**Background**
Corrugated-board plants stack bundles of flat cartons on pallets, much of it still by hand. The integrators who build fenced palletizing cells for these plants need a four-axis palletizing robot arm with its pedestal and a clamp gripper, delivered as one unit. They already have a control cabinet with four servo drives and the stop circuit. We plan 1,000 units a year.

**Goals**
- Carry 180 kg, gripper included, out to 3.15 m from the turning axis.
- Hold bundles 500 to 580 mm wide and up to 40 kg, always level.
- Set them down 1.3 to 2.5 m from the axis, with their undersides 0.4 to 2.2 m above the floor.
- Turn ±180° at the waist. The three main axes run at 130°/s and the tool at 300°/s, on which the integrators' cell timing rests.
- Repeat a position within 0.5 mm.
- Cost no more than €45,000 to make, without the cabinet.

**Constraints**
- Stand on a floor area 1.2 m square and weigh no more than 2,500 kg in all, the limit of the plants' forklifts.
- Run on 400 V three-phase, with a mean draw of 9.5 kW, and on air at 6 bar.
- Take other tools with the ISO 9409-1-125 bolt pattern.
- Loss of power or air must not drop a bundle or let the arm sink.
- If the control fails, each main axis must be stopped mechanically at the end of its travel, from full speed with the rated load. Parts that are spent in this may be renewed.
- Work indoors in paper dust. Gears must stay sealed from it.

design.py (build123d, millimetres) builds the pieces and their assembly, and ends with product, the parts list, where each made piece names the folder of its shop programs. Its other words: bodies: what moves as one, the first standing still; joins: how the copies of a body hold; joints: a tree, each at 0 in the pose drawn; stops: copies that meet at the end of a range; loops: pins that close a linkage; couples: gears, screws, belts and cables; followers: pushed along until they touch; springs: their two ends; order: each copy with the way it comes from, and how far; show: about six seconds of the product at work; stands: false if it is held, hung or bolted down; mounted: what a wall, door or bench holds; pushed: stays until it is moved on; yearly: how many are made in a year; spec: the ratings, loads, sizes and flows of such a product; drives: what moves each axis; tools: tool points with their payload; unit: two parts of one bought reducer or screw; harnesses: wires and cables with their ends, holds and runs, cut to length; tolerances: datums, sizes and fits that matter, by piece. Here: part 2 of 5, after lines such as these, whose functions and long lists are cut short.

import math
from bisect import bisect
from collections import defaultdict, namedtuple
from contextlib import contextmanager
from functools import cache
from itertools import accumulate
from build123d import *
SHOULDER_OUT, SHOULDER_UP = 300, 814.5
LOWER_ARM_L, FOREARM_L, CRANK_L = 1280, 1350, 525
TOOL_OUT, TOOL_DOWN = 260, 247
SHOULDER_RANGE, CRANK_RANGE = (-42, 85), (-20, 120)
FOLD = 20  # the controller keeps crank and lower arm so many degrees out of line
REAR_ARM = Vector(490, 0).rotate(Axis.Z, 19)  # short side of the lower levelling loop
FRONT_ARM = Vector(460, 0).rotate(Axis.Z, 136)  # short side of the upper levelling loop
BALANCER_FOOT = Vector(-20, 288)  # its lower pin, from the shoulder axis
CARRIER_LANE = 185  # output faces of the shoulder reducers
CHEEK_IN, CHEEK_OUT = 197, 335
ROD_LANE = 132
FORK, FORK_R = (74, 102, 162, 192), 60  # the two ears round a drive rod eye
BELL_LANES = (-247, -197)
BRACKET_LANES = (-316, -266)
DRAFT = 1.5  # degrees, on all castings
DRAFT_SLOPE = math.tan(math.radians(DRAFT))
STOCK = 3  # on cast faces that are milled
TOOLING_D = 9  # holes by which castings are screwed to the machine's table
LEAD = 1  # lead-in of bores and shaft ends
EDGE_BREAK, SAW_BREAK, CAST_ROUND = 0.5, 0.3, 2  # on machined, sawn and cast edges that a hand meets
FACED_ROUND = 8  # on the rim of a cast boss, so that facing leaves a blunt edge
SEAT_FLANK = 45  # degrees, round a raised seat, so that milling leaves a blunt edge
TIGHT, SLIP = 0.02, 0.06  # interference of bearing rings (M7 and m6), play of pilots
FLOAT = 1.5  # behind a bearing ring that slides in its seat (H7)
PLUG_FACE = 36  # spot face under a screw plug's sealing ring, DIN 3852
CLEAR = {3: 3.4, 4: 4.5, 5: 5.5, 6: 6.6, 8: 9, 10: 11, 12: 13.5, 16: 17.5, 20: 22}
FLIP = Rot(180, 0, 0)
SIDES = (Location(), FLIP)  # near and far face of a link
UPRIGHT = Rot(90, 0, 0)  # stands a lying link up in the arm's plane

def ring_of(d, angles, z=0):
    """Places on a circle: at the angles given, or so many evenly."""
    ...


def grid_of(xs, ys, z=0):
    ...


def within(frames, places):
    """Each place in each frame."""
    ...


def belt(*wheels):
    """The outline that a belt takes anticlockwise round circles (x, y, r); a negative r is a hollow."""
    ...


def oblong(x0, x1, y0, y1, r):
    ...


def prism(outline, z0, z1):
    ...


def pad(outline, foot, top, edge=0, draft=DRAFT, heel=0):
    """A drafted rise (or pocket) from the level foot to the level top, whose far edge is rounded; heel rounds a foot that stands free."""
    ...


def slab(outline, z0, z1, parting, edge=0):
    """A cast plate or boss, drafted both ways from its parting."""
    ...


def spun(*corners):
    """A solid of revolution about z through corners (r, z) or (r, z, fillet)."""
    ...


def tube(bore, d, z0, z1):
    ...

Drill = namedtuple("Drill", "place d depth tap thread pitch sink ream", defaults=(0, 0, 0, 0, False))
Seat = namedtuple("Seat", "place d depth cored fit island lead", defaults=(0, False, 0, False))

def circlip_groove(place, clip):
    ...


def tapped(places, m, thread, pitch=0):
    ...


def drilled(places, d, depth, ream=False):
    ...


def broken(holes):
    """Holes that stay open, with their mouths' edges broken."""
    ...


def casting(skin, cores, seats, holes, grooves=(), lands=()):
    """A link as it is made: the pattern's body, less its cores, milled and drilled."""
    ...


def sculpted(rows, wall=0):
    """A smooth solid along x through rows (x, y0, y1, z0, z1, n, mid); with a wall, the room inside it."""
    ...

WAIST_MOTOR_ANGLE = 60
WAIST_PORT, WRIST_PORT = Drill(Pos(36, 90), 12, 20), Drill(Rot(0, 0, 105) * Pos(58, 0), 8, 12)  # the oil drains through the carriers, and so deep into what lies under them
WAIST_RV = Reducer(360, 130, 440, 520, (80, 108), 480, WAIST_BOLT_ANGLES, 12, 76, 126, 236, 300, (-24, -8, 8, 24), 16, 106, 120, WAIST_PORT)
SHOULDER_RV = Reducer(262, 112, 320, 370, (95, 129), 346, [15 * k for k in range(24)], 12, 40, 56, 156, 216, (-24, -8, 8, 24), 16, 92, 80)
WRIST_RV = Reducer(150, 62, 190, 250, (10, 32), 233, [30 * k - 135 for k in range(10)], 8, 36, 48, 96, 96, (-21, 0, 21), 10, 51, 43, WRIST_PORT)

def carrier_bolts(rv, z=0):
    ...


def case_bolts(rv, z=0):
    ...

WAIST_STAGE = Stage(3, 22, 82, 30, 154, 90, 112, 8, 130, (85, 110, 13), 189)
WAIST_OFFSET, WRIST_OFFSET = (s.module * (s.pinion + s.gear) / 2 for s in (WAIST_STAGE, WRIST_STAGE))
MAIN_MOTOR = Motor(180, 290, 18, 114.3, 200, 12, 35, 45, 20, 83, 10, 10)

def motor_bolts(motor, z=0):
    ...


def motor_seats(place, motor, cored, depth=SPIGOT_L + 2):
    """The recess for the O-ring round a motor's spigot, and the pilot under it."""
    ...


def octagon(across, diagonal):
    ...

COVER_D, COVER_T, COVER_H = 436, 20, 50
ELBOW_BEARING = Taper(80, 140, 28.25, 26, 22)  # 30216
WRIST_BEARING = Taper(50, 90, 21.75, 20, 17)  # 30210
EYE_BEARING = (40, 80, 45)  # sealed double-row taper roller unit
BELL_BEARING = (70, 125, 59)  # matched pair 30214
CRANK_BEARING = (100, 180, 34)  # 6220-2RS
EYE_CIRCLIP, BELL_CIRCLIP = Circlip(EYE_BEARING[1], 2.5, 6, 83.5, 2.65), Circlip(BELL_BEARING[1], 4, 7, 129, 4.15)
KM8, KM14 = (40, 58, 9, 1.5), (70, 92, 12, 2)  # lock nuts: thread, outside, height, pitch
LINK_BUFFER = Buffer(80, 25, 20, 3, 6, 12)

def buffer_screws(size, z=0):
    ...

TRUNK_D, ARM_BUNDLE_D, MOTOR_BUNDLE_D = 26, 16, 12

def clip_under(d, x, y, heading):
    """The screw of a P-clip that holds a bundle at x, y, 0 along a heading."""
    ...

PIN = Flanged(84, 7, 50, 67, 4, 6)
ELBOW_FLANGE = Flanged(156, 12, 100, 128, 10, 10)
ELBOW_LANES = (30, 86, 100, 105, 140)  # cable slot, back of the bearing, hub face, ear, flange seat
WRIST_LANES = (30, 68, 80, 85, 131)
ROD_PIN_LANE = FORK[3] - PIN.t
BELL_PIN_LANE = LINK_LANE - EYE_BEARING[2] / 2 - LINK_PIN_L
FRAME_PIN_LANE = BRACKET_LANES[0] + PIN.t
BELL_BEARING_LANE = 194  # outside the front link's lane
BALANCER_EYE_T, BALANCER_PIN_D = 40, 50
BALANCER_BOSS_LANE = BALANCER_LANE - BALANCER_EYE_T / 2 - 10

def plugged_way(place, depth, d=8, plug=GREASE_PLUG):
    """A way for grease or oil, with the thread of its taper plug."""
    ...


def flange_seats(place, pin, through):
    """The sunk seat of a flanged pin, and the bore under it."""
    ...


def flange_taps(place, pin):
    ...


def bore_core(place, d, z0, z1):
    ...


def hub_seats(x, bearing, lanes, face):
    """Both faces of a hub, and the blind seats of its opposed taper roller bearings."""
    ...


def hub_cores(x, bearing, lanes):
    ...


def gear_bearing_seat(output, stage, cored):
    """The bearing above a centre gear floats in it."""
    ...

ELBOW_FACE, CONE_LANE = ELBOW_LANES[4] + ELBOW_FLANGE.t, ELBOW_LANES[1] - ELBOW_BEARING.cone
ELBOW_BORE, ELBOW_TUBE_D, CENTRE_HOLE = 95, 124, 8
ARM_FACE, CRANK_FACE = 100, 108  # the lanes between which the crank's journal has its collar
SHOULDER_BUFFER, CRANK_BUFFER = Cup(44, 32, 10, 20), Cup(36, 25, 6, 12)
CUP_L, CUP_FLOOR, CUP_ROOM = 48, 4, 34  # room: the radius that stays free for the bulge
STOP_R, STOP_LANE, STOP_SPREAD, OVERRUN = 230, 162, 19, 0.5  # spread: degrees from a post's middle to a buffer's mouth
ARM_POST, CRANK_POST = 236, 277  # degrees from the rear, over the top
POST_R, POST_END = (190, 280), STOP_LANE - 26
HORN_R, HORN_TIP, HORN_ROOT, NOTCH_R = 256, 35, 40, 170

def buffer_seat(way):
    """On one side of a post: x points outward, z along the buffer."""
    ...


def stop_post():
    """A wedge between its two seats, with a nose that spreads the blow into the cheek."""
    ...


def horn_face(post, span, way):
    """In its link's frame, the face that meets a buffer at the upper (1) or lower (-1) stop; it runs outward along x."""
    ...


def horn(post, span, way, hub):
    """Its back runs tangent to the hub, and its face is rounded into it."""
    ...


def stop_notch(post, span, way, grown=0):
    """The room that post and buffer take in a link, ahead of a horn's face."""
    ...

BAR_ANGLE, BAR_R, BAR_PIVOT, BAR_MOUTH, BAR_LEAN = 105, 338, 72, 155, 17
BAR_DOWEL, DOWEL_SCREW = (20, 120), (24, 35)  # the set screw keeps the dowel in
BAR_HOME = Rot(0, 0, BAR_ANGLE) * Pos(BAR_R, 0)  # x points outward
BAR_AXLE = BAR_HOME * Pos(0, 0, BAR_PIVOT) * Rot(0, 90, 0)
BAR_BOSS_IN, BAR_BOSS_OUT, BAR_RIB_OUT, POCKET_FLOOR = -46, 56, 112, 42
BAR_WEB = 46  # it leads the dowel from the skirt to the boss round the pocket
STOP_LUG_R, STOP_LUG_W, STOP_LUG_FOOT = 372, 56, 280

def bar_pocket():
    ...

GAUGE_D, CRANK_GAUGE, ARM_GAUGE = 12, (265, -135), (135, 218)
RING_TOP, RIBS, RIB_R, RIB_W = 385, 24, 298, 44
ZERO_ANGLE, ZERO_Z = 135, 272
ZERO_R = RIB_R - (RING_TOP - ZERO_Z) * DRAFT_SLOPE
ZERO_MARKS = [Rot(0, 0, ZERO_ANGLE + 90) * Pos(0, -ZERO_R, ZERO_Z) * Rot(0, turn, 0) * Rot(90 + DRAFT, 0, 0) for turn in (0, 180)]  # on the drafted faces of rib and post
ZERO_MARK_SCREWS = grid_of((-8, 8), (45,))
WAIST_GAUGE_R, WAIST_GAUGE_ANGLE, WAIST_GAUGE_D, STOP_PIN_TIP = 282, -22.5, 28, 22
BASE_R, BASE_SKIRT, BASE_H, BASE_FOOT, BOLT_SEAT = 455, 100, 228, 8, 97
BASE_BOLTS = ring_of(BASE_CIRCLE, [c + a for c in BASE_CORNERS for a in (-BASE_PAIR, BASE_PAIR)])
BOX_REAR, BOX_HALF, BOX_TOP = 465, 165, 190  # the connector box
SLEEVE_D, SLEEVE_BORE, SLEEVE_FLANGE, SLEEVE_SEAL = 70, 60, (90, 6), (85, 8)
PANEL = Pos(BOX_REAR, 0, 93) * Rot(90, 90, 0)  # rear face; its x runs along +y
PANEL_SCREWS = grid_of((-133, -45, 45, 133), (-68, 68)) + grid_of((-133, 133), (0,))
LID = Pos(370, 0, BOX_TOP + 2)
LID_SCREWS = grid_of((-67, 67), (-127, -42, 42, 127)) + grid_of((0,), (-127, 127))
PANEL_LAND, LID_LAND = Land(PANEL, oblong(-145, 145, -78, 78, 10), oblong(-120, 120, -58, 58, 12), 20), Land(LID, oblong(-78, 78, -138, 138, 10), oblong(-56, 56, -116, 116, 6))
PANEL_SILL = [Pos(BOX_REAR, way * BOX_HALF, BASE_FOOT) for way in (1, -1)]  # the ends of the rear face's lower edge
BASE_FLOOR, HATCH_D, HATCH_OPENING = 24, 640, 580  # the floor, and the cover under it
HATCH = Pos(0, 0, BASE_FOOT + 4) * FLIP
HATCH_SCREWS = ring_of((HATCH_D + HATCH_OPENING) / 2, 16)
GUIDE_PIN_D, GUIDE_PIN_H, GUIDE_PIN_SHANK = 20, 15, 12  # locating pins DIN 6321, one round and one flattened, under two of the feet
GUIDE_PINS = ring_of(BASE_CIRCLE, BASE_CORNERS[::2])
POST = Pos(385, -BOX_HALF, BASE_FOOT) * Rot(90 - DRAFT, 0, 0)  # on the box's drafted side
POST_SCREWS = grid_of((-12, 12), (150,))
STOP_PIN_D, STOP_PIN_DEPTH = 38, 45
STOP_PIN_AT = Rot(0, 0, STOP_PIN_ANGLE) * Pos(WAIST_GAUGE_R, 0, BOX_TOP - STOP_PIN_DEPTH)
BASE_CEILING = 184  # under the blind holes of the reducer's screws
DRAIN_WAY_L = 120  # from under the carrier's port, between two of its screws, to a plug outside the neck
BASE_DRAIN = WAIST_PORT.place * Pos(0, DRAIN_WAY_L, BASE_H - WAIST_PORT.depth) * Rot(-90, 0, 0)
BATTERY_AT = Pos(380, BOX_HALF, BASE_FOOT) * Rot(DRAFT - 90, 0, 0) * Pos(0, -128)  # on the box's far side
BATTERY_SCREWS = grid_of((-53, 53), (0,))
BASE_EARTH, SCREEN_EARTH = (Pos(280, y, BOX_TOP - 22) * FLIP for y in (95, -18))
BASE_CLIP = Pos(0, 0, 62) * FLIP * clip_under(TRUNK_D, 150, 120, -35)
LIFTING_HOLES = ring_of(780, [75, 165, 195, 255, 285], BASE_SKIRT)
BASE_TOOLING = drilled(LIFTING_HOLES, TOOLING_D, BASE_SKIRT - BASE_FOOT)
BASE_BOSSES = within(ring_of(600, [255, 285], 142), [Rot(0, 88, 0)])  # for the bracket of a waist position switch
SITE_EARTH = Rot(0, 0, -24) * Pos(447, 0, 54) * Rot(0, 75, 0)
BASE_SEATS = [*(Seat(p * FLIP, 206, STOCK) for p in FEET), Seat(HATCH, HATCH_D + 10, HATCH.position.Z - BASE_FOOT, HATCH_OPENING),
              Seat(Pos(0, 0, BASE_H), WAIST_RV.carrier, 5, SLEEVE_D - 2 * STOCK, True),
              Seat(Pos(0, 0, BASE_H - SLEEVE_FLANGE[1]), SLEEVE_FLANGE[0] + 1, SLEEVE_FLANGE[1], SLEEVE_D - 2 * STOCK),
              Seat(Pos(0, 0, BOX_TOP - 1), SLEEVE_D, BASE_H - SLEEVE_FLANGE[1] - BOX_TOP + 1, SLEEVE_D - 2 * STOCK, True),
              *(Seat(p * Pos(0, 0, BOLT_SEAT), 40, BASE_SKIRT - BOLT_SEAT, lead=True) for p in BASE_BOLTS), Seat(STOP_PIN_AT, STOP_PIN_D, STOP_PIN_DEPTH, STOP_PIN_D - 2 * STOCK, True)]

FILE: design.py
BASE_HOLES = [*drilled(within(Pos(0, 0, BOLT_SEAT), BASE_BOLTS), CLEAR[20], BASE_SKIRT), *tapped(carrier_bolts(WAIST_RV, BASE_H), 16, 27), *broken(tapped(LIFTING_HOLES, 12, 34)),
              *tapped([*within(PANEL, PANEL_SCREWS), *within(LID, LID_SCREWS), *within(POST, POST_SCREWS), *within(BATTERY_AT, BATTERY_SCREWS), BASE_CLIP, BASE_EARTH, SCREEN_EARTH], 6, 12),
              *drilled([Pos(0, 0, BASE_H) * WAIST_PORT.place], WAIST_PORT.d, WAIST_PORT.depth + 2), *plugged_way(BASE_DRAIN, DRAIN_WAY_L, 10), *drilled([BATTERY_AT], 12, 24),
              *drilled([BAR_AXLE * Pos(0, 0, BAR_RIB_OUT)], BAR_DOWEL[0], BAR_RIB_OUT - BAR_BOSS_IN + 2, ream=True), *tapped([BAR_AXLE * Pos(0, 0, BAR_RIB_OUT)], DOWEL_SCREW[0], DOWEL_SCREW[1] + 5),
              *tapped(within(ZERO_MARKS[1], ZERO_MARK_SCREWS), 4, 8),
              *drilled([BAR_HOME * Pos(8, 0, BASE_FOOT) * FLIP], 10, POCKET_FLOOR - BASE_FOOT + 1),  # water leaves the bar's pocket here
              *tapped(within(HATCH, HATCH_SCREWS), 6, 15), *drilled(within(GUIDE_PINS, [FLIP]), GUIDE_PIN_D, GUIDE_PIN_H + 3, ream=True), *broken(tapped(BASE_BOSSES, 8, 12)), *tapped([SITE_EARTH], 8, 12)]


def base_feet():
    return [belt(*((p.position.X, p.position.Y, 48) for p in BASE_BOLTS[k:k + 2])) for k in range(0, len(BASE_BOLTS), 2)]


def base_skin():
    with BuildPart() as skin:
        add(spun((0, BASE_FOOT), (BASE_R, BASE_FOOT), (BASE_R - 3, 40, 60), (BASE_R - 22, BASE_SKIRT, 14), (368, BASE_SKIRT, 30), (300, 135, 60), (210, 140, 14), (208, 184, 3), (199, 188, 3), (197, BASE_H + 5, 4), (0, BASE_H + 5)))
        add(pad(oblong(60, BOX_REAR + 8, -BOX_HALF, BOX_HALF, 26), BASE_FOOT, BOX_TOP, 18))
        add([pad(foot, BASE_FOOT, -STOCK) for foot in base_feet()])
        add(LID * pad(offset(LID_LAND.outline, 5).face(), -4, STOCK, draft=SEAT_FLANK))
        add([boss * prism(belt((0, 0, 15), (10, 0, 15.5)), -100, 0) for boss in BASE_BOSSES])
        with BuildSketch(Plane.XY.offset(120)):  # the lug that marks the front
            add(oblong(-304, -240, -22, 22, 8))
        with BuildSketch(Plane.XY.offset(195)):
            add(oblong(-300, -282, -16, 16, 6))
        loft()
        add(Rot(0, 0, ZERO_ANGLE) * pad(oblong(262, ZERO_R + (ZERO_Z - 120) * DRAFT_SLOPE, -RIB_W / 2, RIB_W / 2, 8), 120, BASE_H + 5, 3))
        add(WAIST_PORT.place * pad(oblong(-24, 24, DRAIN_WAY_L - 36, DRAIN_WAY_L + (BASE_DRAIN.position.Z - 130) * DRAFT_SLOPE, 8), 130, BASE_H, 4))
        add([BAR_HOME * pad(oblong(-60, 62, -88, 88, 25), BASE_FOOT, BAR_MOUTH, 8),
             BAR_HOME * pad(oblong(0, BAR_RIB_OUT + (BAR_PIVOT - BASE_FOOT) * DRAFT_SLOPE, -24, 24, 8), BASE_FOOT, BASE_SKIRT + 6, 4)])
    return skin.part


def base_cores():
    with BuildPart() as room:
        add(spun((0, -STOCK), (HATCH_OPENING / 2, -STOCK), (HATCH_OPENING / 2, BASE_FLOOR), (BASE_R - 27, BASE_FLOOR, 10), (BASE_R - 36, 78, 14), (362, 78, 30), (295, 113, 30),
                 (172, 118, 20), (170, BASE_CEILING, 14), (78, BASE_CEILING), (72, BOX_TOP), (0, BOX_TOP)))
        add(pad(oblong(0, BOX_REAR - 22, 22 - BOX_HALF, BOX_HALF - 22, 24), BASE_FLOOR, BOX_TOP - 22, 10))
        add([*(p * prism(belt((0, 0, 24), (40, 0, 12)), 0, BASE_SKIRT) for p in BASE_BOLTS), *(p * prism(belt((0, 0, 15), (45, 0, 10)), -BASE_SKIRT, 0) for p in LIFTING_HOLES),
             *(p * pad(belt((0, 0, 20)), 0, 36, 3) for p in GUIDE_PINS)], mode=Mode.SUBTRACT)
        add([BASE_CLIP * pad(belt((6, 0, 18)), -120, 0, 3), STOP_PIN_AT * pad(belt((0, 0, 36)), STOP_PIN_DEPTH, -6, 3)], mode=Mode.SUBTRACT)
        for outline in (oblong(BAR_BOSS_IN, BAR_BOSS_OUT, -68, 68, 20), oblong(0, 140, -BAR_WEB / 2, BAR_WEB / 2, 8)):
            add(BAR_HOME * prism(outline, -STOCK, BAR_MOUTH), mode=Mode.SUBTRACT)
        add([bore_core(Location(), SLEEVE_D, 100, BASE_H + 10), bore_core(STOP_PIN_AT, STOP_PIN_D, -10, STOP_PIN_DEPTH + 10)])
        add([land.place * prism(land.window, -40, 8) for land in (LID_LAND, PANEL_LAND)])
        add(PANEL * prism(oblong(-180, 180, -90, 110, 12), STOCK, 30))  # this core also forms the flat rear face
    return [room.part, bar_pocket()]


def make_base():
    with BuildPart() as base:
        add(casting(base_skin(), base_cores(), BASE_SEATS, BASE_TOOLING + BASE_HOLES, lands=(LID_LAND, PANEL_LAND)))
        add(PANEL_SILL[0] * UPRIGHT * prism(Face(Wire.make_polygon([p.position for p in ring_of(2 * EDGE_BREAK, 4)])), 0, 2 * BOX_HALF), mode=Mode.SUBTRACT)
    return base.part


# ================================================================ turret, in the base's frame
RING_FOOT, DECK_TOP, DECK_R = BASE_H + WAIST_RV.flange_z[1], 462, 320
RING_SKIRT, RING_R, RIB_HOLE_Z = 305, 278, 335  # the ribbed ring hangs round the reducer's flange
RIB_HOLES = [Rot(0, 0, a) * Pos((STOP_LUG_R if a == BAR_ANGLE + 180 else RIB_R) - 1, 0, RIB_HOLE_Z) * Rot(0, 90, 0) for a in range(0, 360, 360 // RIBS)]
STOP_LUG_L = STOP_LUG_R - WAIST_RV.flange / 2 - 6
STOP_LUG = Rot(0, 0, BAR_ANGLE + 180) * Pos(STOP_LUG_R - STOP_LUG_L / 2, 0)
CHEEK_R, GEAR_BORE, COVER_CIRCLE = 242, 372, 406
SHOULDER = Pos(-SHOULDER_OUT, 0, SHOULDER_UP) * UPRIGHT
CHEEKS = (SHOULDER, SHOULDER * Rot(0, 180, 0))  # near, far
WAIST_MOTOR_AT = Pos(Vector(WAIST_OFFSET, 0, DECK_TOP + 3).rotate(Axis.Z, WAIST_MOTOR_ANGLE))
CASE_LANE = CARRIER_LANE + SHOULDER_RV.flange_z[0]
COVER_SCREWS = ring_of(COVER_CIRCLE, [22.5 * k + 11.25 for k in range(16)])
TURRET_GRIP = 100  # under the heads of the ring's screws
FRAME_PIN_AT = SHOULDER * Pos(REAR_ARM) * Pos(0, 0, FRAME_PIN_LANE) * FLIP
BALANCER_PIN_AT = SHOULDER * Pos(BALANCER_FOOT) * Pos(0, 0, BALANCER_BOSS_LANE)
CASE_WEB = 33  # the wall that a shoulder reducer is screwed to
STOP_POSTS = [SHOULDER * Rot(0, 0, post) * side for post, side in zip((CRANK_POST, ARM_POST), SIDES)]
CRANK_BUFFERS, SHOULDER_BUFFERS = (within(post, [buffer_seat(way) for way in (1, -1)]) for post in STOP_POSTS)
RIM_BOSSES = [Pos(90, 0, 420) * UPRIGHT * side * Pos(0, 0, DECK_R - 5) for side in SIDES]  # the waist's oil is filled up to these
CHEEK_BOSSES = [SHOULDER * Pos(140, -385) * side * Pos(0, 0, CHEEK_OUT) for side in SIDES]  # for the fork-lift brackets; plugged
CHEEK_FACE = CHEEK_OUT - STOCK  # as cast, round the cover's raised seat
CHEEK_CLIPS = [SHOULDER * Pos(x, -325) * side * Pos(0, 0, CHEEK_FACE) * Rot(0, 0, turn) for side, x, turn in zip(SIDES, (170, 130), (90, -90))]
CHEEK_PAD = SHOULDER * Pos(-146, -200, CHEEK_OUT)
CHEEK_WINDOW = belt((-32, -360, 31), (46, -360, 31))
CHEEK_TAPS = [CHEEK_PAD, SHOULDER * Pos(10, -243, CHEEK_FACE), SHOULDER * Pos(-60, -305, CHEEK_FACE)]  # for the user's cable brackets
DECK_CLIPS = [Pos(18, -222, DECK_TOP), Pos(-22, 222, DECK_TOP)]
TRUNK_SCREWS = ring_of(116, [170, 235, 330])
BLOCK_HOLES = [SHOULDER * Pos(265, -190) * side * Pos(0, 0, CHEEK_FACE - 8) for side in SIDES]  # for the transport lock
TURRET_SEATS = [Seat(Pos(0, 0, RING_FOOT) * FLIP, WAIST_RV.flange + 4, STOCK, WAIST_RV.body - 2 * STOCK),
                Seat(Pos(0, 0, RING_FOOT + 26) * FLIP, WAIST_RV.body, 26, WAIST_RV.body - 2 * STOCK, True),
                Seat(WAIST_MOTOR_AT, 226, STOCK, 84), *motor_seats(WAIST_MOTOR_AT, MAIN_MOTOR, 84),
                Seat(Pos(0, 0, DECK_TOP - 16), SLEEVE_SEAL[0], 16, 76, True), gear_bearing_seat(Pos(0, 0, BASE_H), WAIST_STAGE, 76),
                *(seat for cheek in CHEEKS for seat in (Seat(cheek * Pos(0, 0, CHEEK_OUT), COVER_D + 10, STOCK, GEAR_BORE - 2 * STOCK),
                                                        Seat(cheek * Pos(0, 0, CHEEK_OUT - 2.4), GEAR_BORE + 8, 2.4, GEAR_BORE - 2 * STOCK),
                                                        Seat(cheek * Pos(0, 0, CASE_LANE + STOCK), GEAR_BORE, CHEEK_OUT - CASE_LANE - STOCK - 2.4, GEAR_BORE - 2 * STOCK, True),
                                                        Seat(cheek * Pos(0, 0, CASE_LANE), SHOULDER_RV.flange + 1, STOCK, SHOULDER_RV.body - 2 * STOCK),
                                                        Seat(cheek * Pos(0, 0, CASE_LANE - CASE_WEB - 1), SHOULDER_RV.body, CASE_WEB + 1, SHOULDER_RV.body - 2 * STOCK, True))),
                Seat(BALANCER_PIN_AT, 70, STOCK, BALANCER_PIN_D - 2 * STOCK), Seat(BALANCER_PIN_AT * Pos(0, 0, -82), BALANCER_PIN_D, 82, BALANCER_PIN_D - 2 * STOCK, True),
                *flange_seats(FRAME_PIN_AT, PIN, BRACKET_LANES[1] - FRAME_PIN_LANE), *(Seat(boss, PLUG_FACE + 10, STOCK) for boss in RIM_BOSSES),
                Seat(STOP_LUG * Pos(0, 0, STOP_LUG_FOOT) * FLIP, STOP_LUG_L + 10, STOCK)]
TURRET_COUNTERBORES = [Seat(p, 20, DECK_TOP + 6 - RING_FOOT - TURRET_GRIP) for p in case_bolts(WAIST_RV, RING_FOOT + TURRET_GRIP)]
COUNTERBORE_RIMS = [Drill(p, CLEAR[12], 6, sink=20 + 2 * LEAD) for p in ring_of(WAIST_RV.case_circle, [*range(-90, 45, 15), 90], DECK_TOP)]  # where the deck lies open
DECK_TOOLING = ring_of(WAIST_RV.case_circle, [7.5, 142.5, 187.5, 217.5, 307.5, 337.5], DECK_TOP)  # between the ring's screws, drilled from both ends
TURRET_TOOLING = broken(drilled(within(DECK_TOOLING, [Location(), Pos(0, 0, RING_FOOT - STOCK - DECK_TOP) * FLIP]), TOOLING_D, 66))
BLOCK_T, FAR_BLOCK_HOLE = 40, SHOULDER * Pos(*CRANK_GAUGE, 8 - CHEEK_FACE) * FLIP
GAUGE_HOLES = [SHOULDER * Pos(*CRANK_GAUGE, CHEEK_FACE - 8), SHOULDER * Pos(*ARM_GAUGE, BRACKET_LANES[0]) * FLIP]
CHEEK_TOOLING = broken([*drilled([SHOULDER * Pos(x, -342) * side * Pos(0, 0, CHEEK_IN + 18) for x in (-32, 40) for side in SIDES], TOOLING_D, 19),  # behind the windows
                        *drilled([*BLOCK_HOLES, GAUGE_HOLES[0], FAR_BLOCK_HOLE, GAUGE_HOLES[1]], TOOLING_D, 53)])
behind = lambda places, t: within(places, [Pos(0, 0, -t) * FLIP])
HOLE_EXITS = [*drilled(behind([*BLOCK_HOLES, FAR_BLOCK_HOLE], BLOCK_T), TOOLING_D, 2), *drilled(behind(GAUGE_HOLES[:1], BLOCK_T) + behind(GAUGE_HOLES[1:], BRACKET_LANES[1] - BRACKET_LANES[0]), GAUGE_D - 0.2, 2)]
GAUGE_SOCKET = Rot(0, 0, WAIST_GAUGE_ANGLE) * Pos(WAIST_GAUGE_R, 0, RING_SKIRT - 2) * FLIP  # for the waist's gauge; plugged
TURRET_HOLES = [*drilled([p * FLIP for p in case_bolts(WAIST_RV, RING_FOOT)], CLEAR[12], TURRET_GRIP + 1),
                *broken(tapped(RIB_HOLES, 12, 20)),  # for stop blocks that narrow the waist's range
                *tapped(within(WAIST_MOTOR_AT, motor_bolts(MAIN_MOTOR)), 12, 20),
                *tapped(within(CHEEKS, case_bolts(SHOULDER_RV, CASE_LANE)), 12, 19), *tapped(within([c * Pos(0, 0, CHEEK_OUT) for c in CHEEKS], COVER_SCREWS), 10, 18),
                *flange_taps(FRAME_PIN_AT, PIN), *drilled(RIM_BOSSES, 12, 118), *tapped([*RIM_BOSSES, *CHEEK_BOSSES, GAUGE_SOCKET], 20, 16, 1.5), *broken(tapped(BLOCK_HOLES, 16, 26)),
                *(hole for cup, seats in ((CRANK_BUFFER, CRANK_BUFFERS), (SHOULDER_BUFFER, SHOULDER_BUFFERS)) for hole in tapped(seats, cup.m, cup.screw - 1)),
                *tapped([*CHEEK_CLIPS, *DECK_CLIPS, *within(Pos(0, 0, DECK_TOP), TRUNK_SCREWS)], 6, 12), *tapped(within(ZERO_MARKS[0], ZERO_MARK_SCREWS), 4, 8),
                *broken(tapped(CHEEK_TAPS, 8, 12) + drilled(GAUGE_HOLES, GAUGE_D, 53, ream=True) + HOLE_EXITS), *COUNTERBORE_RIMS]


def stop_posts():
    return [post * prism(stop_post(), POST_END, CASE_LANE - CASE_WEB + 1) for post in STOP_POSTS]


def turret_skin():
    floor, recess = RING_TOP - SHOULDER_UP, WAIST_RV.flange / 2 + 5
    cheek = belt((0, 0, CHEEK_R), (-95, floor + 68, 40), (60, floor + 42, 40), (196, floor + 42, 40))
    with BuildPart() as skin:
        add(spun((0, RING_FOOT - STOCK), (recess - 1, RING_FOOT - STOCK), (recess, RING_SKIRT), (RING_R - 2, RING_SKIRT), (RING_R, RING_TOP),
                 (DECK_R, RING_TOP), (DECK_R - 2, 432, 22), (250, DECK_TOP, 90), (0, DECK_TOP)))
        rib = pad(oblong(recess, RIB_R, -RIB_W / 2, RIB_W / 2, 8), RING_TOP, RING_SKIRT + 2)
        add([Rot(0, 0, 360 * k / RIBS) * rib for k in range(RIBS)])
        add(STOP_LUG * pad(oblong(-STOP_LUG_L / 2, STOP_LUG_L / 2, -STOP_LUG_W / 2, STOP_LUG_W / 2, 12), RING_TOP, STOP_LUG_FOOT - STOCK, FACED_ROUND))
        add(GAUGE_SOCKET * pad(belt((0, 0, 18)), GAUGE_SOCKET.position.Z - RING_TOP, 0))
        add(WAIST_MOTOR_AT * pad(octagon(176, 220).face(), -30, STOCK))
        add(SHOULDER * prism(belt((-100, floor + 56, 20), (62, floor + 26, 20), (150, floor + 28, 20)), -CHEEK_IN - 30, CHEEK_IN + 30))  # the floor between the cheeks
        for way in (1, -1):
            add(SHOULDER * pad(cheek, way * CHEEK_IN, way * CHEEK_FACE, 14, heel=CAST_ROUND))
            add(SHOULDER * pad(belt((0, 0, COVER_D / 2 + 6)), way * (CHEEK_FACE - 2), way * (CHEEK_OUT + STOCK), draft=SEAT_FLANK))
            add(SHOULDER * pad(oblong(222, 296, -225, -100, 10), way * (CHEEK_FACE - 8 - BLOCK_T), way * (CHEEK_FACE - 8), 5, heel=CAST_ROUND))
        add(stop_posts())
        for bosses, root, top in ((RIM_BOSSES, -50, STOCK), (CHEEK_BOSSES, -20, 0)):
            add([boss * spun((0, root), (22, root), (21, -2.5), (18.5 - top, top), (0, top)) for boss in bosses])
        add(SHOULDER * pad(oblong(35, 212, -312, -228, 6), CHEEK_FACE - 2, CHEEK_FACE + 2, 1))  # for the rating label
        add(CHEEK_PAD * pad(belt((0, 0, 12)), -10, 0, 2))
        add(SHOULDER * pad(belt((BALANCER_FOOT.X, BALANCER_FOOT.Y, 46), (-22, 200, 44), (-6, 200, 44)), CHEEK_IN + 4, BALANCER_BOSS_LANE + STOCK, 6))
        add(SHOULDER * slab(belt((REAR_ARM.X, REAR_ARM.Y, 56), (70, 200, 40), (205, -112, 30)), *BRACKET_LANES, sum(BRACKET_LANES) / 2, 6))
        for hollow in (belt((390, 172, 10), (160, 205, 10), (265, 85, 10)), belt((380, 121, 8), (272, 40, 8), (268, -25, 8))):
            add([SHOULDER * pad(hollow, lane - way, lane + 20 * way, 4, 8) for lane, way in zip(BRACKET_LANES, (1, -1))], mode=Mode.SUBTRACT)
    return skin.part


def turret_cores():
    pilot, boss = WAIST_RV.body / 2, BASE_H + WAIST_STAGE.bearing_z
    with BuildPart() as chamber:
        add(spun((0, RING_FOOT - 10), (pilot - STOCK, RING_FOOT - 10), (pilot - STOCK, RING_FOOT + 20), (pilot + 3, RING_FOOT + 26), (pilot + 3, DECK_TOP - 35), (pilot - 2, DECK_TOP - 30), (75, DECK_TOP - 30), (68, boss), (38, boss), (38, DECK_TOP + 10), (0, DECK_TOP + 10)))
        add(WAIST_MOTOR_AT * tube(0, 84, -110, 10))
    cores = [chamber.part, bore_core(FRAME_PIN_AT, PIN.body, -60, 15), bore_core(BALANCER_PIN_AT, BALANCER_PIN_D, -110, 10)]
    for way, cheek in zip((1, -1), CHEEKS):
        with BuildPart() as hollow:
            add(cheek * spun((0, CHEEK_IN - 1), (CHEEK_R - 21, CHEEK_IN - 1), (CHEEK_R - 22.5, CASE_LANE - CASE_WEB - 5), (CHEEK_R - 27.5, CASE_LANE - CASE_WEB), (0, CASE_LANE - CASE_WEB)))
            add(stop_posts(), mode=Mode.SUBTRACT)
            add(SHOULDER * pad(belt((-156, -206, 10), (-90, -360, 16), (60, -390, 16), (198, -390, 16), (214, -150, 12), (0, 0, -242)), way * (CHEEK_IN + 18), way * (CHEEK_FACE - 26)))
            add([tube(0, 2 * RING_R, RING_SKIRT, DECK_TOP), *(at * tube(0, 36, -34, 5) for at in CHEEK_BOSSES)], mode=Mode.SUBTRACT)
            add([bore_core(cheek, SHOULDER_RV.body, CHEEK_IN, CHEEK_OUT), bore_core(cheek, GEAR_BORE, CASE_LANE + STOCK, CHEEK_OUT + 10)])
            add(cheek * spun((0, CASE_LANE + STOCK), (213, CASE_LANE + STOCK), (218, CASE_LANE + 8), (218, CHEEK_OUT - 34), (213, CHEEK_OUT - 29), (0, CHEEK_OUT - 29)))
            add(SHOULDER * prism(CHEEK_WINDOW, way * (CHEEK_IN + 20), way * (CHEEK_OUT + 10)))
        cores.append(hollow.part)
    return cores


def make_turret():
    return casting(turret_skin(), turret_cores(), TURRET_SEATS + TURRET_COUNTERBORES, TURRET_TOOLING + CHEEK_TOOLING + TURRET_HOLES)


# ================================================================ gear cover, its joint face on z = 0
COVER_SPIGOT = 6
COVER_PLUGS = ring_of(330, [90, 266], COVER_T + 17)
COVER_SEATS = [Seat(FLIP, COVER_D + 6, COVER_SPIGOT, island=GEAR_BORE - SLIP), Seat(Pos(0, 0, COVER_H), 262, STOCK, MAIN_MOTOR.spigot - 2 * STOCK),
               *motor_seats(Pos(0, 0, COVER_H), MAIN_MOTOR, MAIN_MOTOR.spigot - 2 * STOCK, 36), *(Seat(plug, PLUG_FACE + 6, STOCK) for plug in COVER_PLUGS)]
COVER_HOLES = [*drilled(within(Pos(0, 0, COVER_T), COVER_SCREWS), CLEAR[10], COVER_T + 1), *tapped(motor_bolts(MAIN_MOTOR, COVER_H), 12, 20), *tapped(COVER_PLUGS, 20, 46, 1.5)]


def gear_cover_skin():
    r = COVER_D / 2
    with BuildPart() as skin:
        add(spun((0, 16), (114, 16, 15), (150, -COVER_SPIGOT, 8), (r - 0.4, -COVER_SPIGOT), (r, COVER_T / 2), (r - 0.3, COVER_T, 4), (168, COVER_T, 20), (122, COVER_H + STOCK), (0, COVER_H + STOCK)))
        add([plug * pad(belt((0, 0, 20.5)), -20, STOCK, FACED_ROUND) for plug in COVER_PLUGS])
    return skin.part


def gear_cover_cores():
    return [bore_core(Location(), MAIN_MOTOR.spigot, 8, COVER_H + 10)]


def make_gear_cover():
    return casting(gear_cover_skin(), gear_cover_cores(), COVER_SEATS, COVER_HOLES)


# ================================================================ lower arm: the shoulder at x = 0, its front toward +y
ARM_WALL, HUB_R, ELBOW_HUB_R = 14, 148, 96
ARM_HEAD_ROOM = Pos(1130, 0) * Rot(0, 90, 0)
ARM_FOOT = (-132, 55)  # the lanes between which the foot is open
ARM_FOOT_ROUND, ARM_FOOT_BORE = 16, CRANK_BEARING[1] - 14  # in the open foot's corners; behind the crank bearing
ARM_ROWS = [(-70, -112, 112, -170, 90, 5, 0), (30, -154, 158, -180, 97, 5, 0), (160, -170, 180, -178, 98, 5, 0), (330, -156, 190, -158, 98, 4.5, 0), (500, -108, 184, -126, 97, 4, 0),
            (700, -90, 172, -104, 95, 4, 0), (870, -84, 148, -97, 95, 4, 0), (1030, -84, 116, -95, 95, 4.5, 0), (1160, -86, 98, -95, 95, 5, 0), (LOWER_ARM_L, -84, 84, -94, 94, 5, 0)]
ARM_CLIPS = [FLIP * clip_under(ARM_BUNDLE_D, x, -y, 0) for x, y in ((340, 10), (990, 12))]
ARM_WINDOWS = [belt((290, 22, 42), (430, 32, 42)), belt((890, 34, 36), (1020, 24, 36))]  # on the far side
ARM_SEATS = [Seat(FLIP * Pos(0, 0, CARRIER_LANE), SHOULDER_RV.carrier, 5, 170, True), Seat(Pos(0, 0, ARM_FACE), 2 * HUB_R + 4, STOCK, ARM_FOOT_BORE),
             Seat(Pos(0, 0, ARM_FACE - CRANK_BEARING[2] - FLOAT), CRANK_BEARING[1], CRANK_BEARING[2] + FLOAT, ARM_FOOT_BORE, True), *hub_seats(LOWER_ARM_L, ELBOW_BEARING, ELBOW_LANES, 196),
             *(Seat(side * Pos(LOWER_ARM_L, 0, -1), ELBOW_BORE, ELBOW_LANES[1] - ELBOW_BEARING.width, ELBOW_BORE - 2 * STOCK) for side in SIDES)]
# Beyond the controller's limits the forks of crank and forearm meet buffers on the arm's back
FOLDED_PIN = Vector(CRANK_L, 0).rotate(Axis.Z, FOLD - OVERRUN)
TAIL_R = FORK_R + 8  # how far the forearm's tail stands from its pin where it meets the buffer
LINK_BUFFERS = [Pos(x, r + LINK_BUFFER.height - FOLDED_PIN.Y, 91) * UPRIGHT for x, r in ((FOLDED_PIN.X, FORK_R), (LOWER_ARM_L - FOLDED_PIN.X, TAIL_R))]
ELBOW_PLUG = Pos(LOWER_ARM_L, 95, 43) * Rot(-90, 0, 0)
ARM_LUG, ARM_LUG_T = (298, -184), 44  # tapped for a pointer
ARM_STOPS, ARM_NOTCH_FLOOR = (ARM_POST - 90, SHOULDER_RANGE), CUP_ROOM - STOP_LANE
ARM_EAR, ARM_EAR_T = (90, 196), 12  # for a screw to the machine's table
ARM_GAUGE_AT = Rot(0, 0, -90) * Pos(*ARM_GAUGE, 5 - CARRIER_LANE) * FLIP
ARM_TOOLING = [*drilled([Pos(*ARM_EAR, ARM_EAR_T / 2), horn_face(*ARM_STOPS, -1) * Pos(HORN_R - 6, HORN_TIP / 2, ARM_FOOT[0])], TOOLING_D, 58),
               *drilled([Pos(LOWER_ARM_L - 125, 0, ELBOW_LANES[2] - 4)], TOOLING_D, 40), *drilled([FLIP * Pos(LOWER_ARM_L - 125, 0, ELBOW_LANES[2] - 4)], TOOLING_D, 40)]
ARM_HOLES = [*tapped(within(FLIP, carrier_bolts(SHOULDER_RV, CARRIER_LANE)), 16, 31), *tapped(ARM_CLIPS + within(LINK_BUFFERS, buffer_screws(LINK_BUFFER)), 6, 12),
             *plugged_way(ELBOW_PLUG, 50), *drilled([ARM_GAUGE_AT], GAUGE_D, 24, ream=True), *broken(tapped([Pos(*ARM_LUG, ARM_LUG_T / 2)], 8, 12))]


def clip_boss(clip):
    """The post that a P-clip is screwed to inside an arm."""
    return clip * pad(belt((2, 0, 19)), -180, 0, 3)

def lower_arm_skin():
    with BuildPart() as skin:
        add(sculpted(ARM_ROWS))
        add(slab(belt((0, 0, HUB_R + 2)), -CARRIER_LANE - 5, ARM_FACE + STOCK, 0, 6))
        add(slab(belt((LOWER_ARM_L, 0, ELBOW_HUB_R)), -ELBOW_LANES[2] - STOCK, ELBOW_LANES[2] + STOCK, 0, 6))
        add(slab(belt((225, -168, 14), (*ARM_LUG, 14), (330, -140, 14)), -ARM_LUG_T / 2, ARM_LUG_T / 2, 0, 5))
        add(slab(belt((*ARM_EAR, 14), (ARM_EAR[0] - 24, 152, 8), (ARM_EAR[0] + 24, 160, 8)), -ARM_EAR_T / 2, ARM_EAR_T / 2, 0, 3))
        add(ARM_GAUGE_AT * pad(belt((0, 0, 16)), -66, 0, 3))
        for x, y, lane in (place.position for place in LINK_BUFFERS):
            half = LINK_BUFFER.length / 2 + 4
            add(prism(oblong(x - half, x + half, y, y + 90, 3), 0, lane + LINK_BUFFER.width / 2 - 1))
            add(pad(oblong(x - half - 6, x + half + 6, y - 40, y, 3), lane + LINK_BUFFER.width, lane - LINK_BUFFER.width / 2 - 1, draft=0), mode=Mode.SUBTRACT)
        add(pad(stop_notch(*ARM_STOPS, 1, 4), -CARRIER_LANE, ARM_NOTCH_FLOOR, 3), mode=Mode.SUBTRACT)
        add([pad(horn(*ARM_STOPS, way, HUB_R - 5), foot, -CARRIER_LANE - 3, 4) for way, foot in ((1, ARM_NOTCH_FLOOR + 2), (-1, ARM_FOOT[0]))])
        add(pad(belt((0, 0, 86)), -CARRIER_LANE - 10, 6 - CARRIER_LANE, 4), mode=Mode.SUBTRACT)
    return skin.part


def open_foot():
    """The harness enters here. The front wall ties the two hubs together: it ends blunt, and is rounded into both."""
    with BuildPart() as room:
        add(prism(belt((-170, -190, 20), (160, -190, 20), (160, 120, 20), (36, 124, -20), (-4, 190, 20), (-170, 190, 20)), *ARM_FOOT))
        fillet(room.edges().filter_by(Plane.XY), ARM_FOOT_ROUND)
    return room.part


def lower_arm_cores():
    with BuildPart() as room:
        add(sculpted(ARM_ROWS[2:-1], ARM_WALL))
        add(open_foot())
        add(prism(belt((1140, -50, 10), (1185, -120, 10), (1400, -120, 10), (1400, 120, 10), (1185, 120, 10), (1140, 60, 10)), -ELBOW_LANES[0], ELBOW_LANES[0]))
        add([prism(window, -200, -40) for window in ARM_WINDOWS])
        add(ARM_HEAD_ROOM * prism(oblong(-78, 78, -62, 68, 34), 0, 100) - Pos(LOWER_ARM_L, 0) * tube(0, 2 * ELBOW_HUB_R - 2, -90, 90))  # the head is hollow up to its hub
        add([*(clip_boss(clip) for clip in ARM_CLIPS), slab(belt((LOWER_ARM_L, 0, ELBOW_TUBE_D / 2)), -CONE_LANE, CONE_LANE, 0)], mode=Mode.SUBTRACT)
        add(pad(stop_notch(*ARM_STOPS, 1, 2 * ARM_WALL), -CARRIER_LANE, ARM_NOTCH_FLOOR + ARM_WALL, 8), mode=Mode.SUBTRACT)  # the wall behind the front horn and its notch
        add(tube(0, ARM_FOOT_BORE, 0, ARM_FACE + 10))
    return [room.part, bore_core(Pos(LOWER_ARM_L, 0), ELBOW_BORE, -CONE_LANE, CONE_LANE).fuse(*hub_cores(LOWER_ARM_L, ELBOW_BEARING, ELBOW_LANES))]


def make_lower_arm():
    return casting(lower_arm_skin(), lower_arm_cores(), ARM_SEATS, ARM_TOOLING + ARM_HOLES)


# ================================================================ crank
CRANK_HUB_R, CRANK_HORN, CRANK_WEB, CRANK_PARTING = 136, 124, 140, 146
CRANK_EAR_ROOT = (CRANK_L - 155, -72, 44)  # the far ear runs on past the rod's gap, into solid metal
CRANK_FORK_ROUND = 5  # round that ear's root, and in the gap's corners
ROD_PIN_AT = Pos(CRANK_L, 0, ROD_PIN_LANE)  # on the crank and on the forearm's tail
FORK_SEATS = flange_seats(ROD_PIN_AT, PIN, ROD_PIN_LANE - FORK[0])
CRANK_SEATS = [Seat(Pos(0, 0, CRANK_FACE) * FLIP, 150, STOCK, 80 - 2 * STOCK), Seat(Pos(0, 0, CARRIER_LANE), SHOULDER_RV.carrier, 5, 80 - 2 * STOCK, True),
               Seat(Pos(0, 0, CRANK_FACE - 1), 80, CARRIER_LANE - CRANK_FACE + 1, 80 - 2 * STOCK, True), *FORK_SEATS, Seat(Pos(CRANK_L, 0, FORK[0]) * FLIP, KM8[1] + 8, STOCK, PIN.body - 2 * STOCK)]
CRANK_TOOLING = drilled([Pos(x, y, CARRIER_LANE + 1) for x, y in ((165, 10), (-171, 181), (275, -110))], TOOLING_D, CARRIER_LANE - CRANK_HORN + 2)
CRANK_HOLES = [*tapped(carrier_bolts(SHOULDER_RV, CARRIER_LANE), 16, 31), *flange_taps(ROD_PIN_AT, PIN), *drilled([Pos(*CRANK_GAUGE, CARRIER_LANE + 1)], GAUGE_D, 24, ream=True)]


def fork_gap(way, *root):
    """The gap in which the drive rod swings; way is the side to which the rod leaves."""
    corners = [(80, -140, 10), (-52, -140, 10), *root, (-190, 36, 10), (-190, 100, 10), (80, 100, 10)]
    return prism(belt(*[(CRANK_L + x, way * y, r) for x, y, r in corners][::-way]), FORK[1], FORK[2])


def fork_bore():
    return bore_core(Pos(CRANK_L, 0), PIN.body, FORK[0] - 10, FORK[3] + 10)


def crank_skin():
    with BuildPart() as gap:
        add(fork_gap(1, (-72, -80, -10), (-105, -46, 24)))
        fillet(gap.edges().filter_by(Plane.XY), CRANK_FORK_ROUND)
    with BuildPart() as skin:
        add(slab(belt((0, 0, CRANK_HUB_R), (215, -85, 110), (CRANK_L, 0, FORK_R - 4), (330, 135, -145)), CRANK_FACE + 4, CARRIER_LANE + 1, CRANK_PARTING, 10) - gap.part)
        add(pad(belt((CRANK_L, 0, FORK_R), CRANK_EAR_ROOT), CRANK_PARTING, FORK[0] - STOCK, 8) - gap.part)
        fillet(skin.edges(Select.NEW), CRANK_FORK_ROUND)
        add(pad(belt((CRANK_L, 0, FORK_R), (CRANK_L - 100, -52, FORK_R - 8)), CRANK_PARTING, FORK[3], 8) - gap.part)
        add(pad(belt((0, 0, CRANK_HUB_R - 1)), CARRIER_LANE - 12, CARRIER_LANE + 5))
        add(slab(horn(CRANK_POST, CRANK_RANGE, 1, CRANK_HUB_R - 3), CRANK_HORN, CARRIER_LANE + 1, CRANK_PARTING, 4))
        rim = pad(stop_notch(CRANK_POST, CRANK_RANGE, -1, 18), CRANK_WEB + 1, CRANK_FACE - 1)
        add(pad(belt((0, 0, CRANK_HUB_R - 18), (215, -89, 88)), CRANK_FACE, CRANK_WEB, 6) - rim, mode=Mode.SUBTRACT)
        notch = stop_notch(CRANK_POST, CRANK_RANGE, -1)
        add([pad(notch, CRANK_PARTING, lane, draft=-DRAFT) for lane in (CRANK_FACE, CARRIER_LANE + 5)], mode=Mode.SUBTRACT)
        add(pad(belt((0, 0, 66)), CRANK_WEB + 2, CRANK_FACE - STOCK, 2))
    return skin.part


def crank_cores():
    return [fork_bore(), bore_core(Location(), 80, CRANK_FACE - 10, CARRIER_LANE + 15)]


def make_crank():
    return casting(crank_skin(), crank_cores(), CRANK_SEATS, CRANK_TOOLING + CRANK_HOLES)


# ================================================================ forearm: the elbow at x = 0, the wrist toward -x
FOREARM_WALL = 10
FOREARM_ROWS = [(-FOREARM_L, -58, 58, -72, 72, 5, 0), (-1262, -54, 88, -70, 70, 4.5, 0), (-1105, -28, 128, -70, 70, 4, 0), (-900, 10, 176, -74, 74, 4, 0), (-634, 50, 229, -80, 80, 4, 0),
                (-384, 76, 273, -86, 86, 4, 0), (-187, 92, 304, -90, 90, 4, 0), (-40, 104, 316, -92, 92, 4, 0), (80, 92, 298, -88, 98, 4, 0), (208, 44, 238, -52, 126, 4, 34),
                (338, -6, 150, 14, 164, 4, 90), (445, -38, 74, 72, 182, 4.5, 126), (495, -40, 44, 84, 182, 5, ROD_LANE)]
SADDLE_ROWS = [(-360, 104, 140, -50, 50, 3, 0), (-250, 66, 146, -112, 112, 4, 0), (-130, 16, 156, -138, 138, 5, 0), (0, -52, 160, -143, 143, 5, 0), (130, -22, 146, -136, 143, 5, 0),
               (273, 0, 118, -48, 156, 4.5, 60), (402, -6, 60, 76, 164, 4, 116)]
FOREARM_WINDOWS = [belt((-594, 141, 33), (-418, 165, 33)), belt((-148, 200, 33), (40, 222, 33))]
FAR_WINDOWS = [belt((-1100, 52, 30), (-990, 76, 30))]
FOREARM_CLIPS = [clip_under(ARM_BUNDLE_D, -120, 209, 0), clip_under(ARM_BUNDLE_D, -500, 161, 8), FLIP * clip_under(ARM_BUNDLE_D, -1050, -69, 169)]
DRESS_PADS = [Pos(-685, 112, 88), Pos(-1112, 66, 78), Pos(-1167, 40, 78), *grid_of((-336,), (158, 202), 94), Pos(-58, 112, 141), Pos(16, 118, 142)]  # for the user's cable brackets
WINDOW_RIMS, NAME_PAD = (89, 99), Pos(-895, 100, 77) * Rot(0, 0, 13) * Rot(0, -1, 0)
EAR_FACES = (ELBOW_FACE, 146)  # near, far; the front link passes over the far one while the crank runs into its stop
FOREARM_SEATS = [*(seat for side, face in zip(SIDES, EAR_FACES)
                   for seat in flange_seats(side * Pos(0, 0, ELBOW_LANES[4]), ELBOW_FLANGE._replace(t=face - ELBOW_LANES[4]), ELBOW_LANES[4] - ELBOW_LANES[3])), *FORK_SEATS,
                 *hub_seats(-FOREARM_L, WRIST_BEARING, WRIST_LANES, 140)]
FOREARM_TOOLING = drilled([Pos(x, y, -lane) * FLIP for x, y, lane in ((-594, 141, 82), (-418, 165, 86), (40, 222, 91))], TOOLING_D, 16)  # behind the windows
FOREARM_HOLES = [*(hole for side in SIDES for hole in flange_taps(side * Pos(0, 0, ELBOW_LANES[4]), ELBOW_FLANGE)), *flange_taps(ROD_PIN_AT, PIN),
                 *tapped(FOREARM_CLIPS, 6, 12), *broken(tapped(DRESS_PADS, 8, 7.5))]


def forearm_skin():
    with BuildPart() as skin:
        add(sculpted(FOREARM_ROWS))
        add(sculpted(SADDLE_ROWS))
        add(slab(belt((0, 0, 97)), -EAR_FACES[1], EAR_FACES[0], 0, 8))
        add(slab(belt((-FOREARM_L, 0, 68)), -WRIST_LANES[2] - STOCK, WRIST_LANES[2] + STOCK, 0, 6))
        add(slab(belt((CRANK_L, 0, FORK_R), (CRANK_L - 90, 16, FORK_R + 4)), FORK[0], FORK[3], ROD_LANE, 8))
        add([place * pad(belt((-2, 0, r), (2, 0, r)), -14, 0, 3, 10) for place, r in zip(DRESS_PADS, (28, 18, 18, 16, 16, 14, 14))])
        add([pad(offset(window, 14).face(), top - 16, top, 2, 10) for window, top in zip(FOREARM_WINDOWS, WINDOW_RIMS)])
        add(NAME_PAD * pad(oblong(-180, 170, -40, 40, 10), -11, 0, 2, 10))
    return skin.part


def forearm_cores():
    with BuildPart() as room:
        add(sculpted([*FOREARM_ROWS[1:-2], (445, -30, 70, 96, 168, 4, 130)], FOREARM_WALL))
        add(prism(belt((0, 0, 106), (-300, 2, 10), (-300, -130, 10), (330, -130, 10), (330, -32, 10)), -ELBOW_LANES[3], ELBOW_LANES[3]))  # the lower arm's head swings here
        add([prism(oblong(-120, 185, 0, 165, 20), -40, 45), prism(oblong(100, 205, 0, 105, 20), -62, 62), prism(belt((-212, 104, 20), (-120, 30, 20), (130, 20, 20), (130, 104, 20)), -92, 92)])
        add(prism(oblong(-FOREARM_L - 100, -FOREARM_L + 110, -100, 125, 10), -WRIST_LANES[0], WRIST_LANES[0]))
        add([prism(window, 30, 130) for window in FOREARM_WINDOWS] + [prism(window, -110, -30) for window in FAR_WINDOWS])
        add([clip_boss(clip) for clip in FOREARM_CLIPS], mode=Mode.SUBTRACT)
        add(bore_core(Location(), ELBOW_FLANGE.body, -ELBOW_FACE - 10, ELBOW_FACE + 10))
    return [room.part, fork_gap(-1, (-72, -54, -10)).fuse(fork_bore()), *hub_cores(-FOREARM_L, WRIST_BEARING, WRIST_LANES)]


def make_forearm():
    return casting(forearm_skin(), forearm_cores(), FOREARM_SEATS, FOREARM_TOOLING + FOREARM_HOLES)


# ================================================================ drive rod and levelling links: I-sections, their middle plane z = 0
# ends: the side from which each eye is bored; mouth: how far the eye stands out on that side. The drive rod is captive in its forks.
# shift: how far the shank lies beside the line through the eyes.
Bar = namedtuple("Bar", "length depth width eye ends mouth circlips collars shift", defaults=((), 0))
DRIVE_ROD = Bar(LOWER_ARM_L, 68, 46, 56, (SIDES[1], SIDES[0]), 26.5, False)
REAR_LINK = Bar(LOWER_ARM_L, 46, 34, 52, (SIDES[0], SIDES[0]), 46.5, True, shift=-35)  # it clears the lower arm's hub while the arm runs into its stop
FRONT_LINK = Bar(FOREARM_L, 44, 34, 52, (SIDES[1], SIDES[0]), 46.5, True, ((96, 132), (195, 265), (360, 385)))
COLLAR_RISE = 4
EYE_BACK, EYE_SHOULDER = 26.5, 72


def bar_eyes(bar):
    return [Pos(x, 0) * end for x, end in zip((0, bar.length), bar.ends)]


def bar_seats(bar):
    return [Seat(eye * Pos(0, 0, -EYE_BEARING[2] / 2), EYE_BEARING[1] - TIGHT, bar.mouth + EYE_BEARING[2] / 2, EYE_SHOULDER, True) for eye in bar_eyes(bar)]


def bar_grooves(bar):
    return [circlip_groove(eye * Pos(0, 0, EYE_BEARING[2] / 2), EYE_CIRCLIP) for eye in bar_eyes(bar) if bar.circlips]


def bar_skin(bar):
    blend, r, half = 220, bar.eye - 3, bar.depth / 2
    flanks = []
    for way in (-1, 1):
        edge = half + way * bar.shift
        hollow = math.copysign(blend, r - edge)
        neck = math.sqrt((hollow + r) ** 2 - (hollow + edge) ** 2) + 2
        flanks.append([(x, way * (edge + hollow), -hollow) for x in (neck, bar.length - neck)])
    neck = max(flank[0][0] for flank in flanks)
    with BuildPart() as skin:
        add(slab(belt((0, 0, r), *flanks[0], (bar.length, 0, r), *flanks[1][::-1]), -bar.width / 2, bar.width / 2, 0, 4))
        groove = belt((neck, bar.shift, half - 10), (bar.length - neck, bar.shift, half - 10))
        add([pad(groove, way * (bar.width / 2 + 1), way * 7, 4, 10) for way in (1, -1)], mode=Mode.SUBTRACT)
        for start, stop in bar.collars:
            add(slab(oblong(start, stop, -half - COLLAR_RISE, half + COLLAR_RISE, 5), -bar.width / 2 - COLLAR_RISE, bar.width / 2 + COLLAR_RISE, 0, 3))
        add([eye * slab(belt((0, 0, bar.eye)), -EYE_BACK, bar.mouth, 0, 4) for eye in bar_eyes(bar)])
        add([eye * slab(oblong(-12, 12, min(-bar.eye, bar.shift - half) - 0.5, bar.eye + 0.5, 2), -20, 20, 0) for eye in bar_eyes(bar)])  # flats for the vises
    return skin.part


def bar_cores(bar):
    return [eye * tube(0, EYE_SHOULDER, -EYE_BACK - 10, bar.mouth + 10) for eye in bar_eyes(bar)]


def make_drive_rod():
    return casting(bar_skin(DRIVE_ROD), bar_cores(DRIVE_ROD), bar_seats(DRIVE_ROD), [])


def make_rear_link():
    return casting(bar_skin(REAR_LINK), bar_cores(REAR_LINK), bar_seats(REAR_LINK), [], bar_grooves(REAR_LINK))


def make_front_link():
    return casting(bar_skin(FRONT_LINK), bar_cores(FRONT_LINK), bar_seats(FRONT_LINK), [], bar_grooves(FRONT_LINK))


# ================================================================ bell crank: level, on the elbow axis
BELL_HUB = (-BELL_BEARING_LANE - 89, 6 - BELL_BEARING_LANE)  # the front link passes inside it while the crank runs into its stop
BELL_PARTING = sum(BELL_LANES) / 2
BELL_PINS = [Pos(arm) * Pos(0, 0, BELL_PIN_LANE) * FLIP for arm in (REAR_ARM, FRONT_ARM)]
BELL_SEATS = [Seat(FLIP * Pos(0, 0, BELL_BEARING_LANE), BELL_BEARING[1] - TIGHT, -BELL_HUB[0] - BELL_BEARING_LANE, 116, True),
              *(seat for pin in BELL_PINS for seat in flange_seats(pin, PIN, BELL_LANES[1] - BELL_PIN_LANE))]
BELL_GROOVE = circlip_groove(FLIP * Pos(0, 0, BELL_BEARING_LANE + BELL_BEARING[2]), BELL_CIRCLIP)
BELL_TOOLING = broken(drilled([Pos(x, y, BELL_PARTING - 6) * FLIP for x, y in ((150, 190), (120, 80), (-90, 130), (-200, 250))], TOOLING_D, 14))
BELL_HOLES = [hole for pin in BELL_PINS for hole in flange_taps(pin, PIN)]


def bell_crank_skin():
    with BuildPart() as skin:
        add(slab(belt((0, 0, 82), (REAR_ARM.X, REAR_ARM.Y, 48), (FRONT_ARM.X, FRONT_ARM.Y, 48)), BELL_LANES[0] + 2, BELL_LANES[1] - 2, BELL_PARTING, 5))
        for hollow in (belt((110, 2, 16), (382, 124, 14), (382, 182, 14), (50, 256, 16), (36, 104, 16)), belt((-24, 106, 16), (-8, 268, 16), (-250, 316, 14), (-282, 252, 14), (-96, 50, 16))):
            add([pad(hollow, lane, BELL_PARTING + 6 * way, 5, 8) for lane, way in zip(BELL_LANES, (-1, 1))], mode=Mode.SUBTRACT)
        add([slab(belt((0, 0, 86)), *BELL_HUB, BELL_PARTING, 6), slab(oblong(-12, 12, -87, -70, 2), BELL_PARTING - 16, BELL_PARTING + 16, BELL_PARTING)])  # with a land for the gate
        add([slab(belt((arm.X, arm.Y, 54)), BELL_PIN_LANE - PIN.t, BELL_LANES[1], BELL_PARTING, 4) for arm in (REAR_ARM, FRONT_ARM)])
    return skin.part


def bell_crank_cores():
    return [tube(0, 116, BELL_HUB[0] - 10, BELL_HUB[1] + 10), *(bore_core(pin, PIN.body, -56, 17) for pin in BELL_PINS)]


def make_bell_crank():
    return casting(bell_crank_skin(), bell_crank_cores(), BELL_SEATS, BELL_TOOLING + BELL_HOLES, [BELL_GROOVE])


# ================================================================ wrist housing: upright, its pivot at the origin
TOOL_FLANGE_T = 25
WRIST_OUTPUT = Pos(-TOOL_OUT, 0, TOOL_FLANGE_T - TOOL_DOWN)
WRIST_FOOT, WRIST_DECK = TOOL_FLANGE_T - TOOL_DOWN + WRIST_RV.flange_z[1], -102
WRIST_SOLE = WRIST_FOOT + 2  # as cast, round the reducer's raised seat
WRIST_MOTOR_AT = Pos(-TOOL_OUT - WRIST_OFFSET, 0, WRIST_DECK)
UNION_AT = Pos(-TOOL_OUT, 0, WRIST_DECK)
UNION_SCREWS = grid_of((0,), (-34, 34))
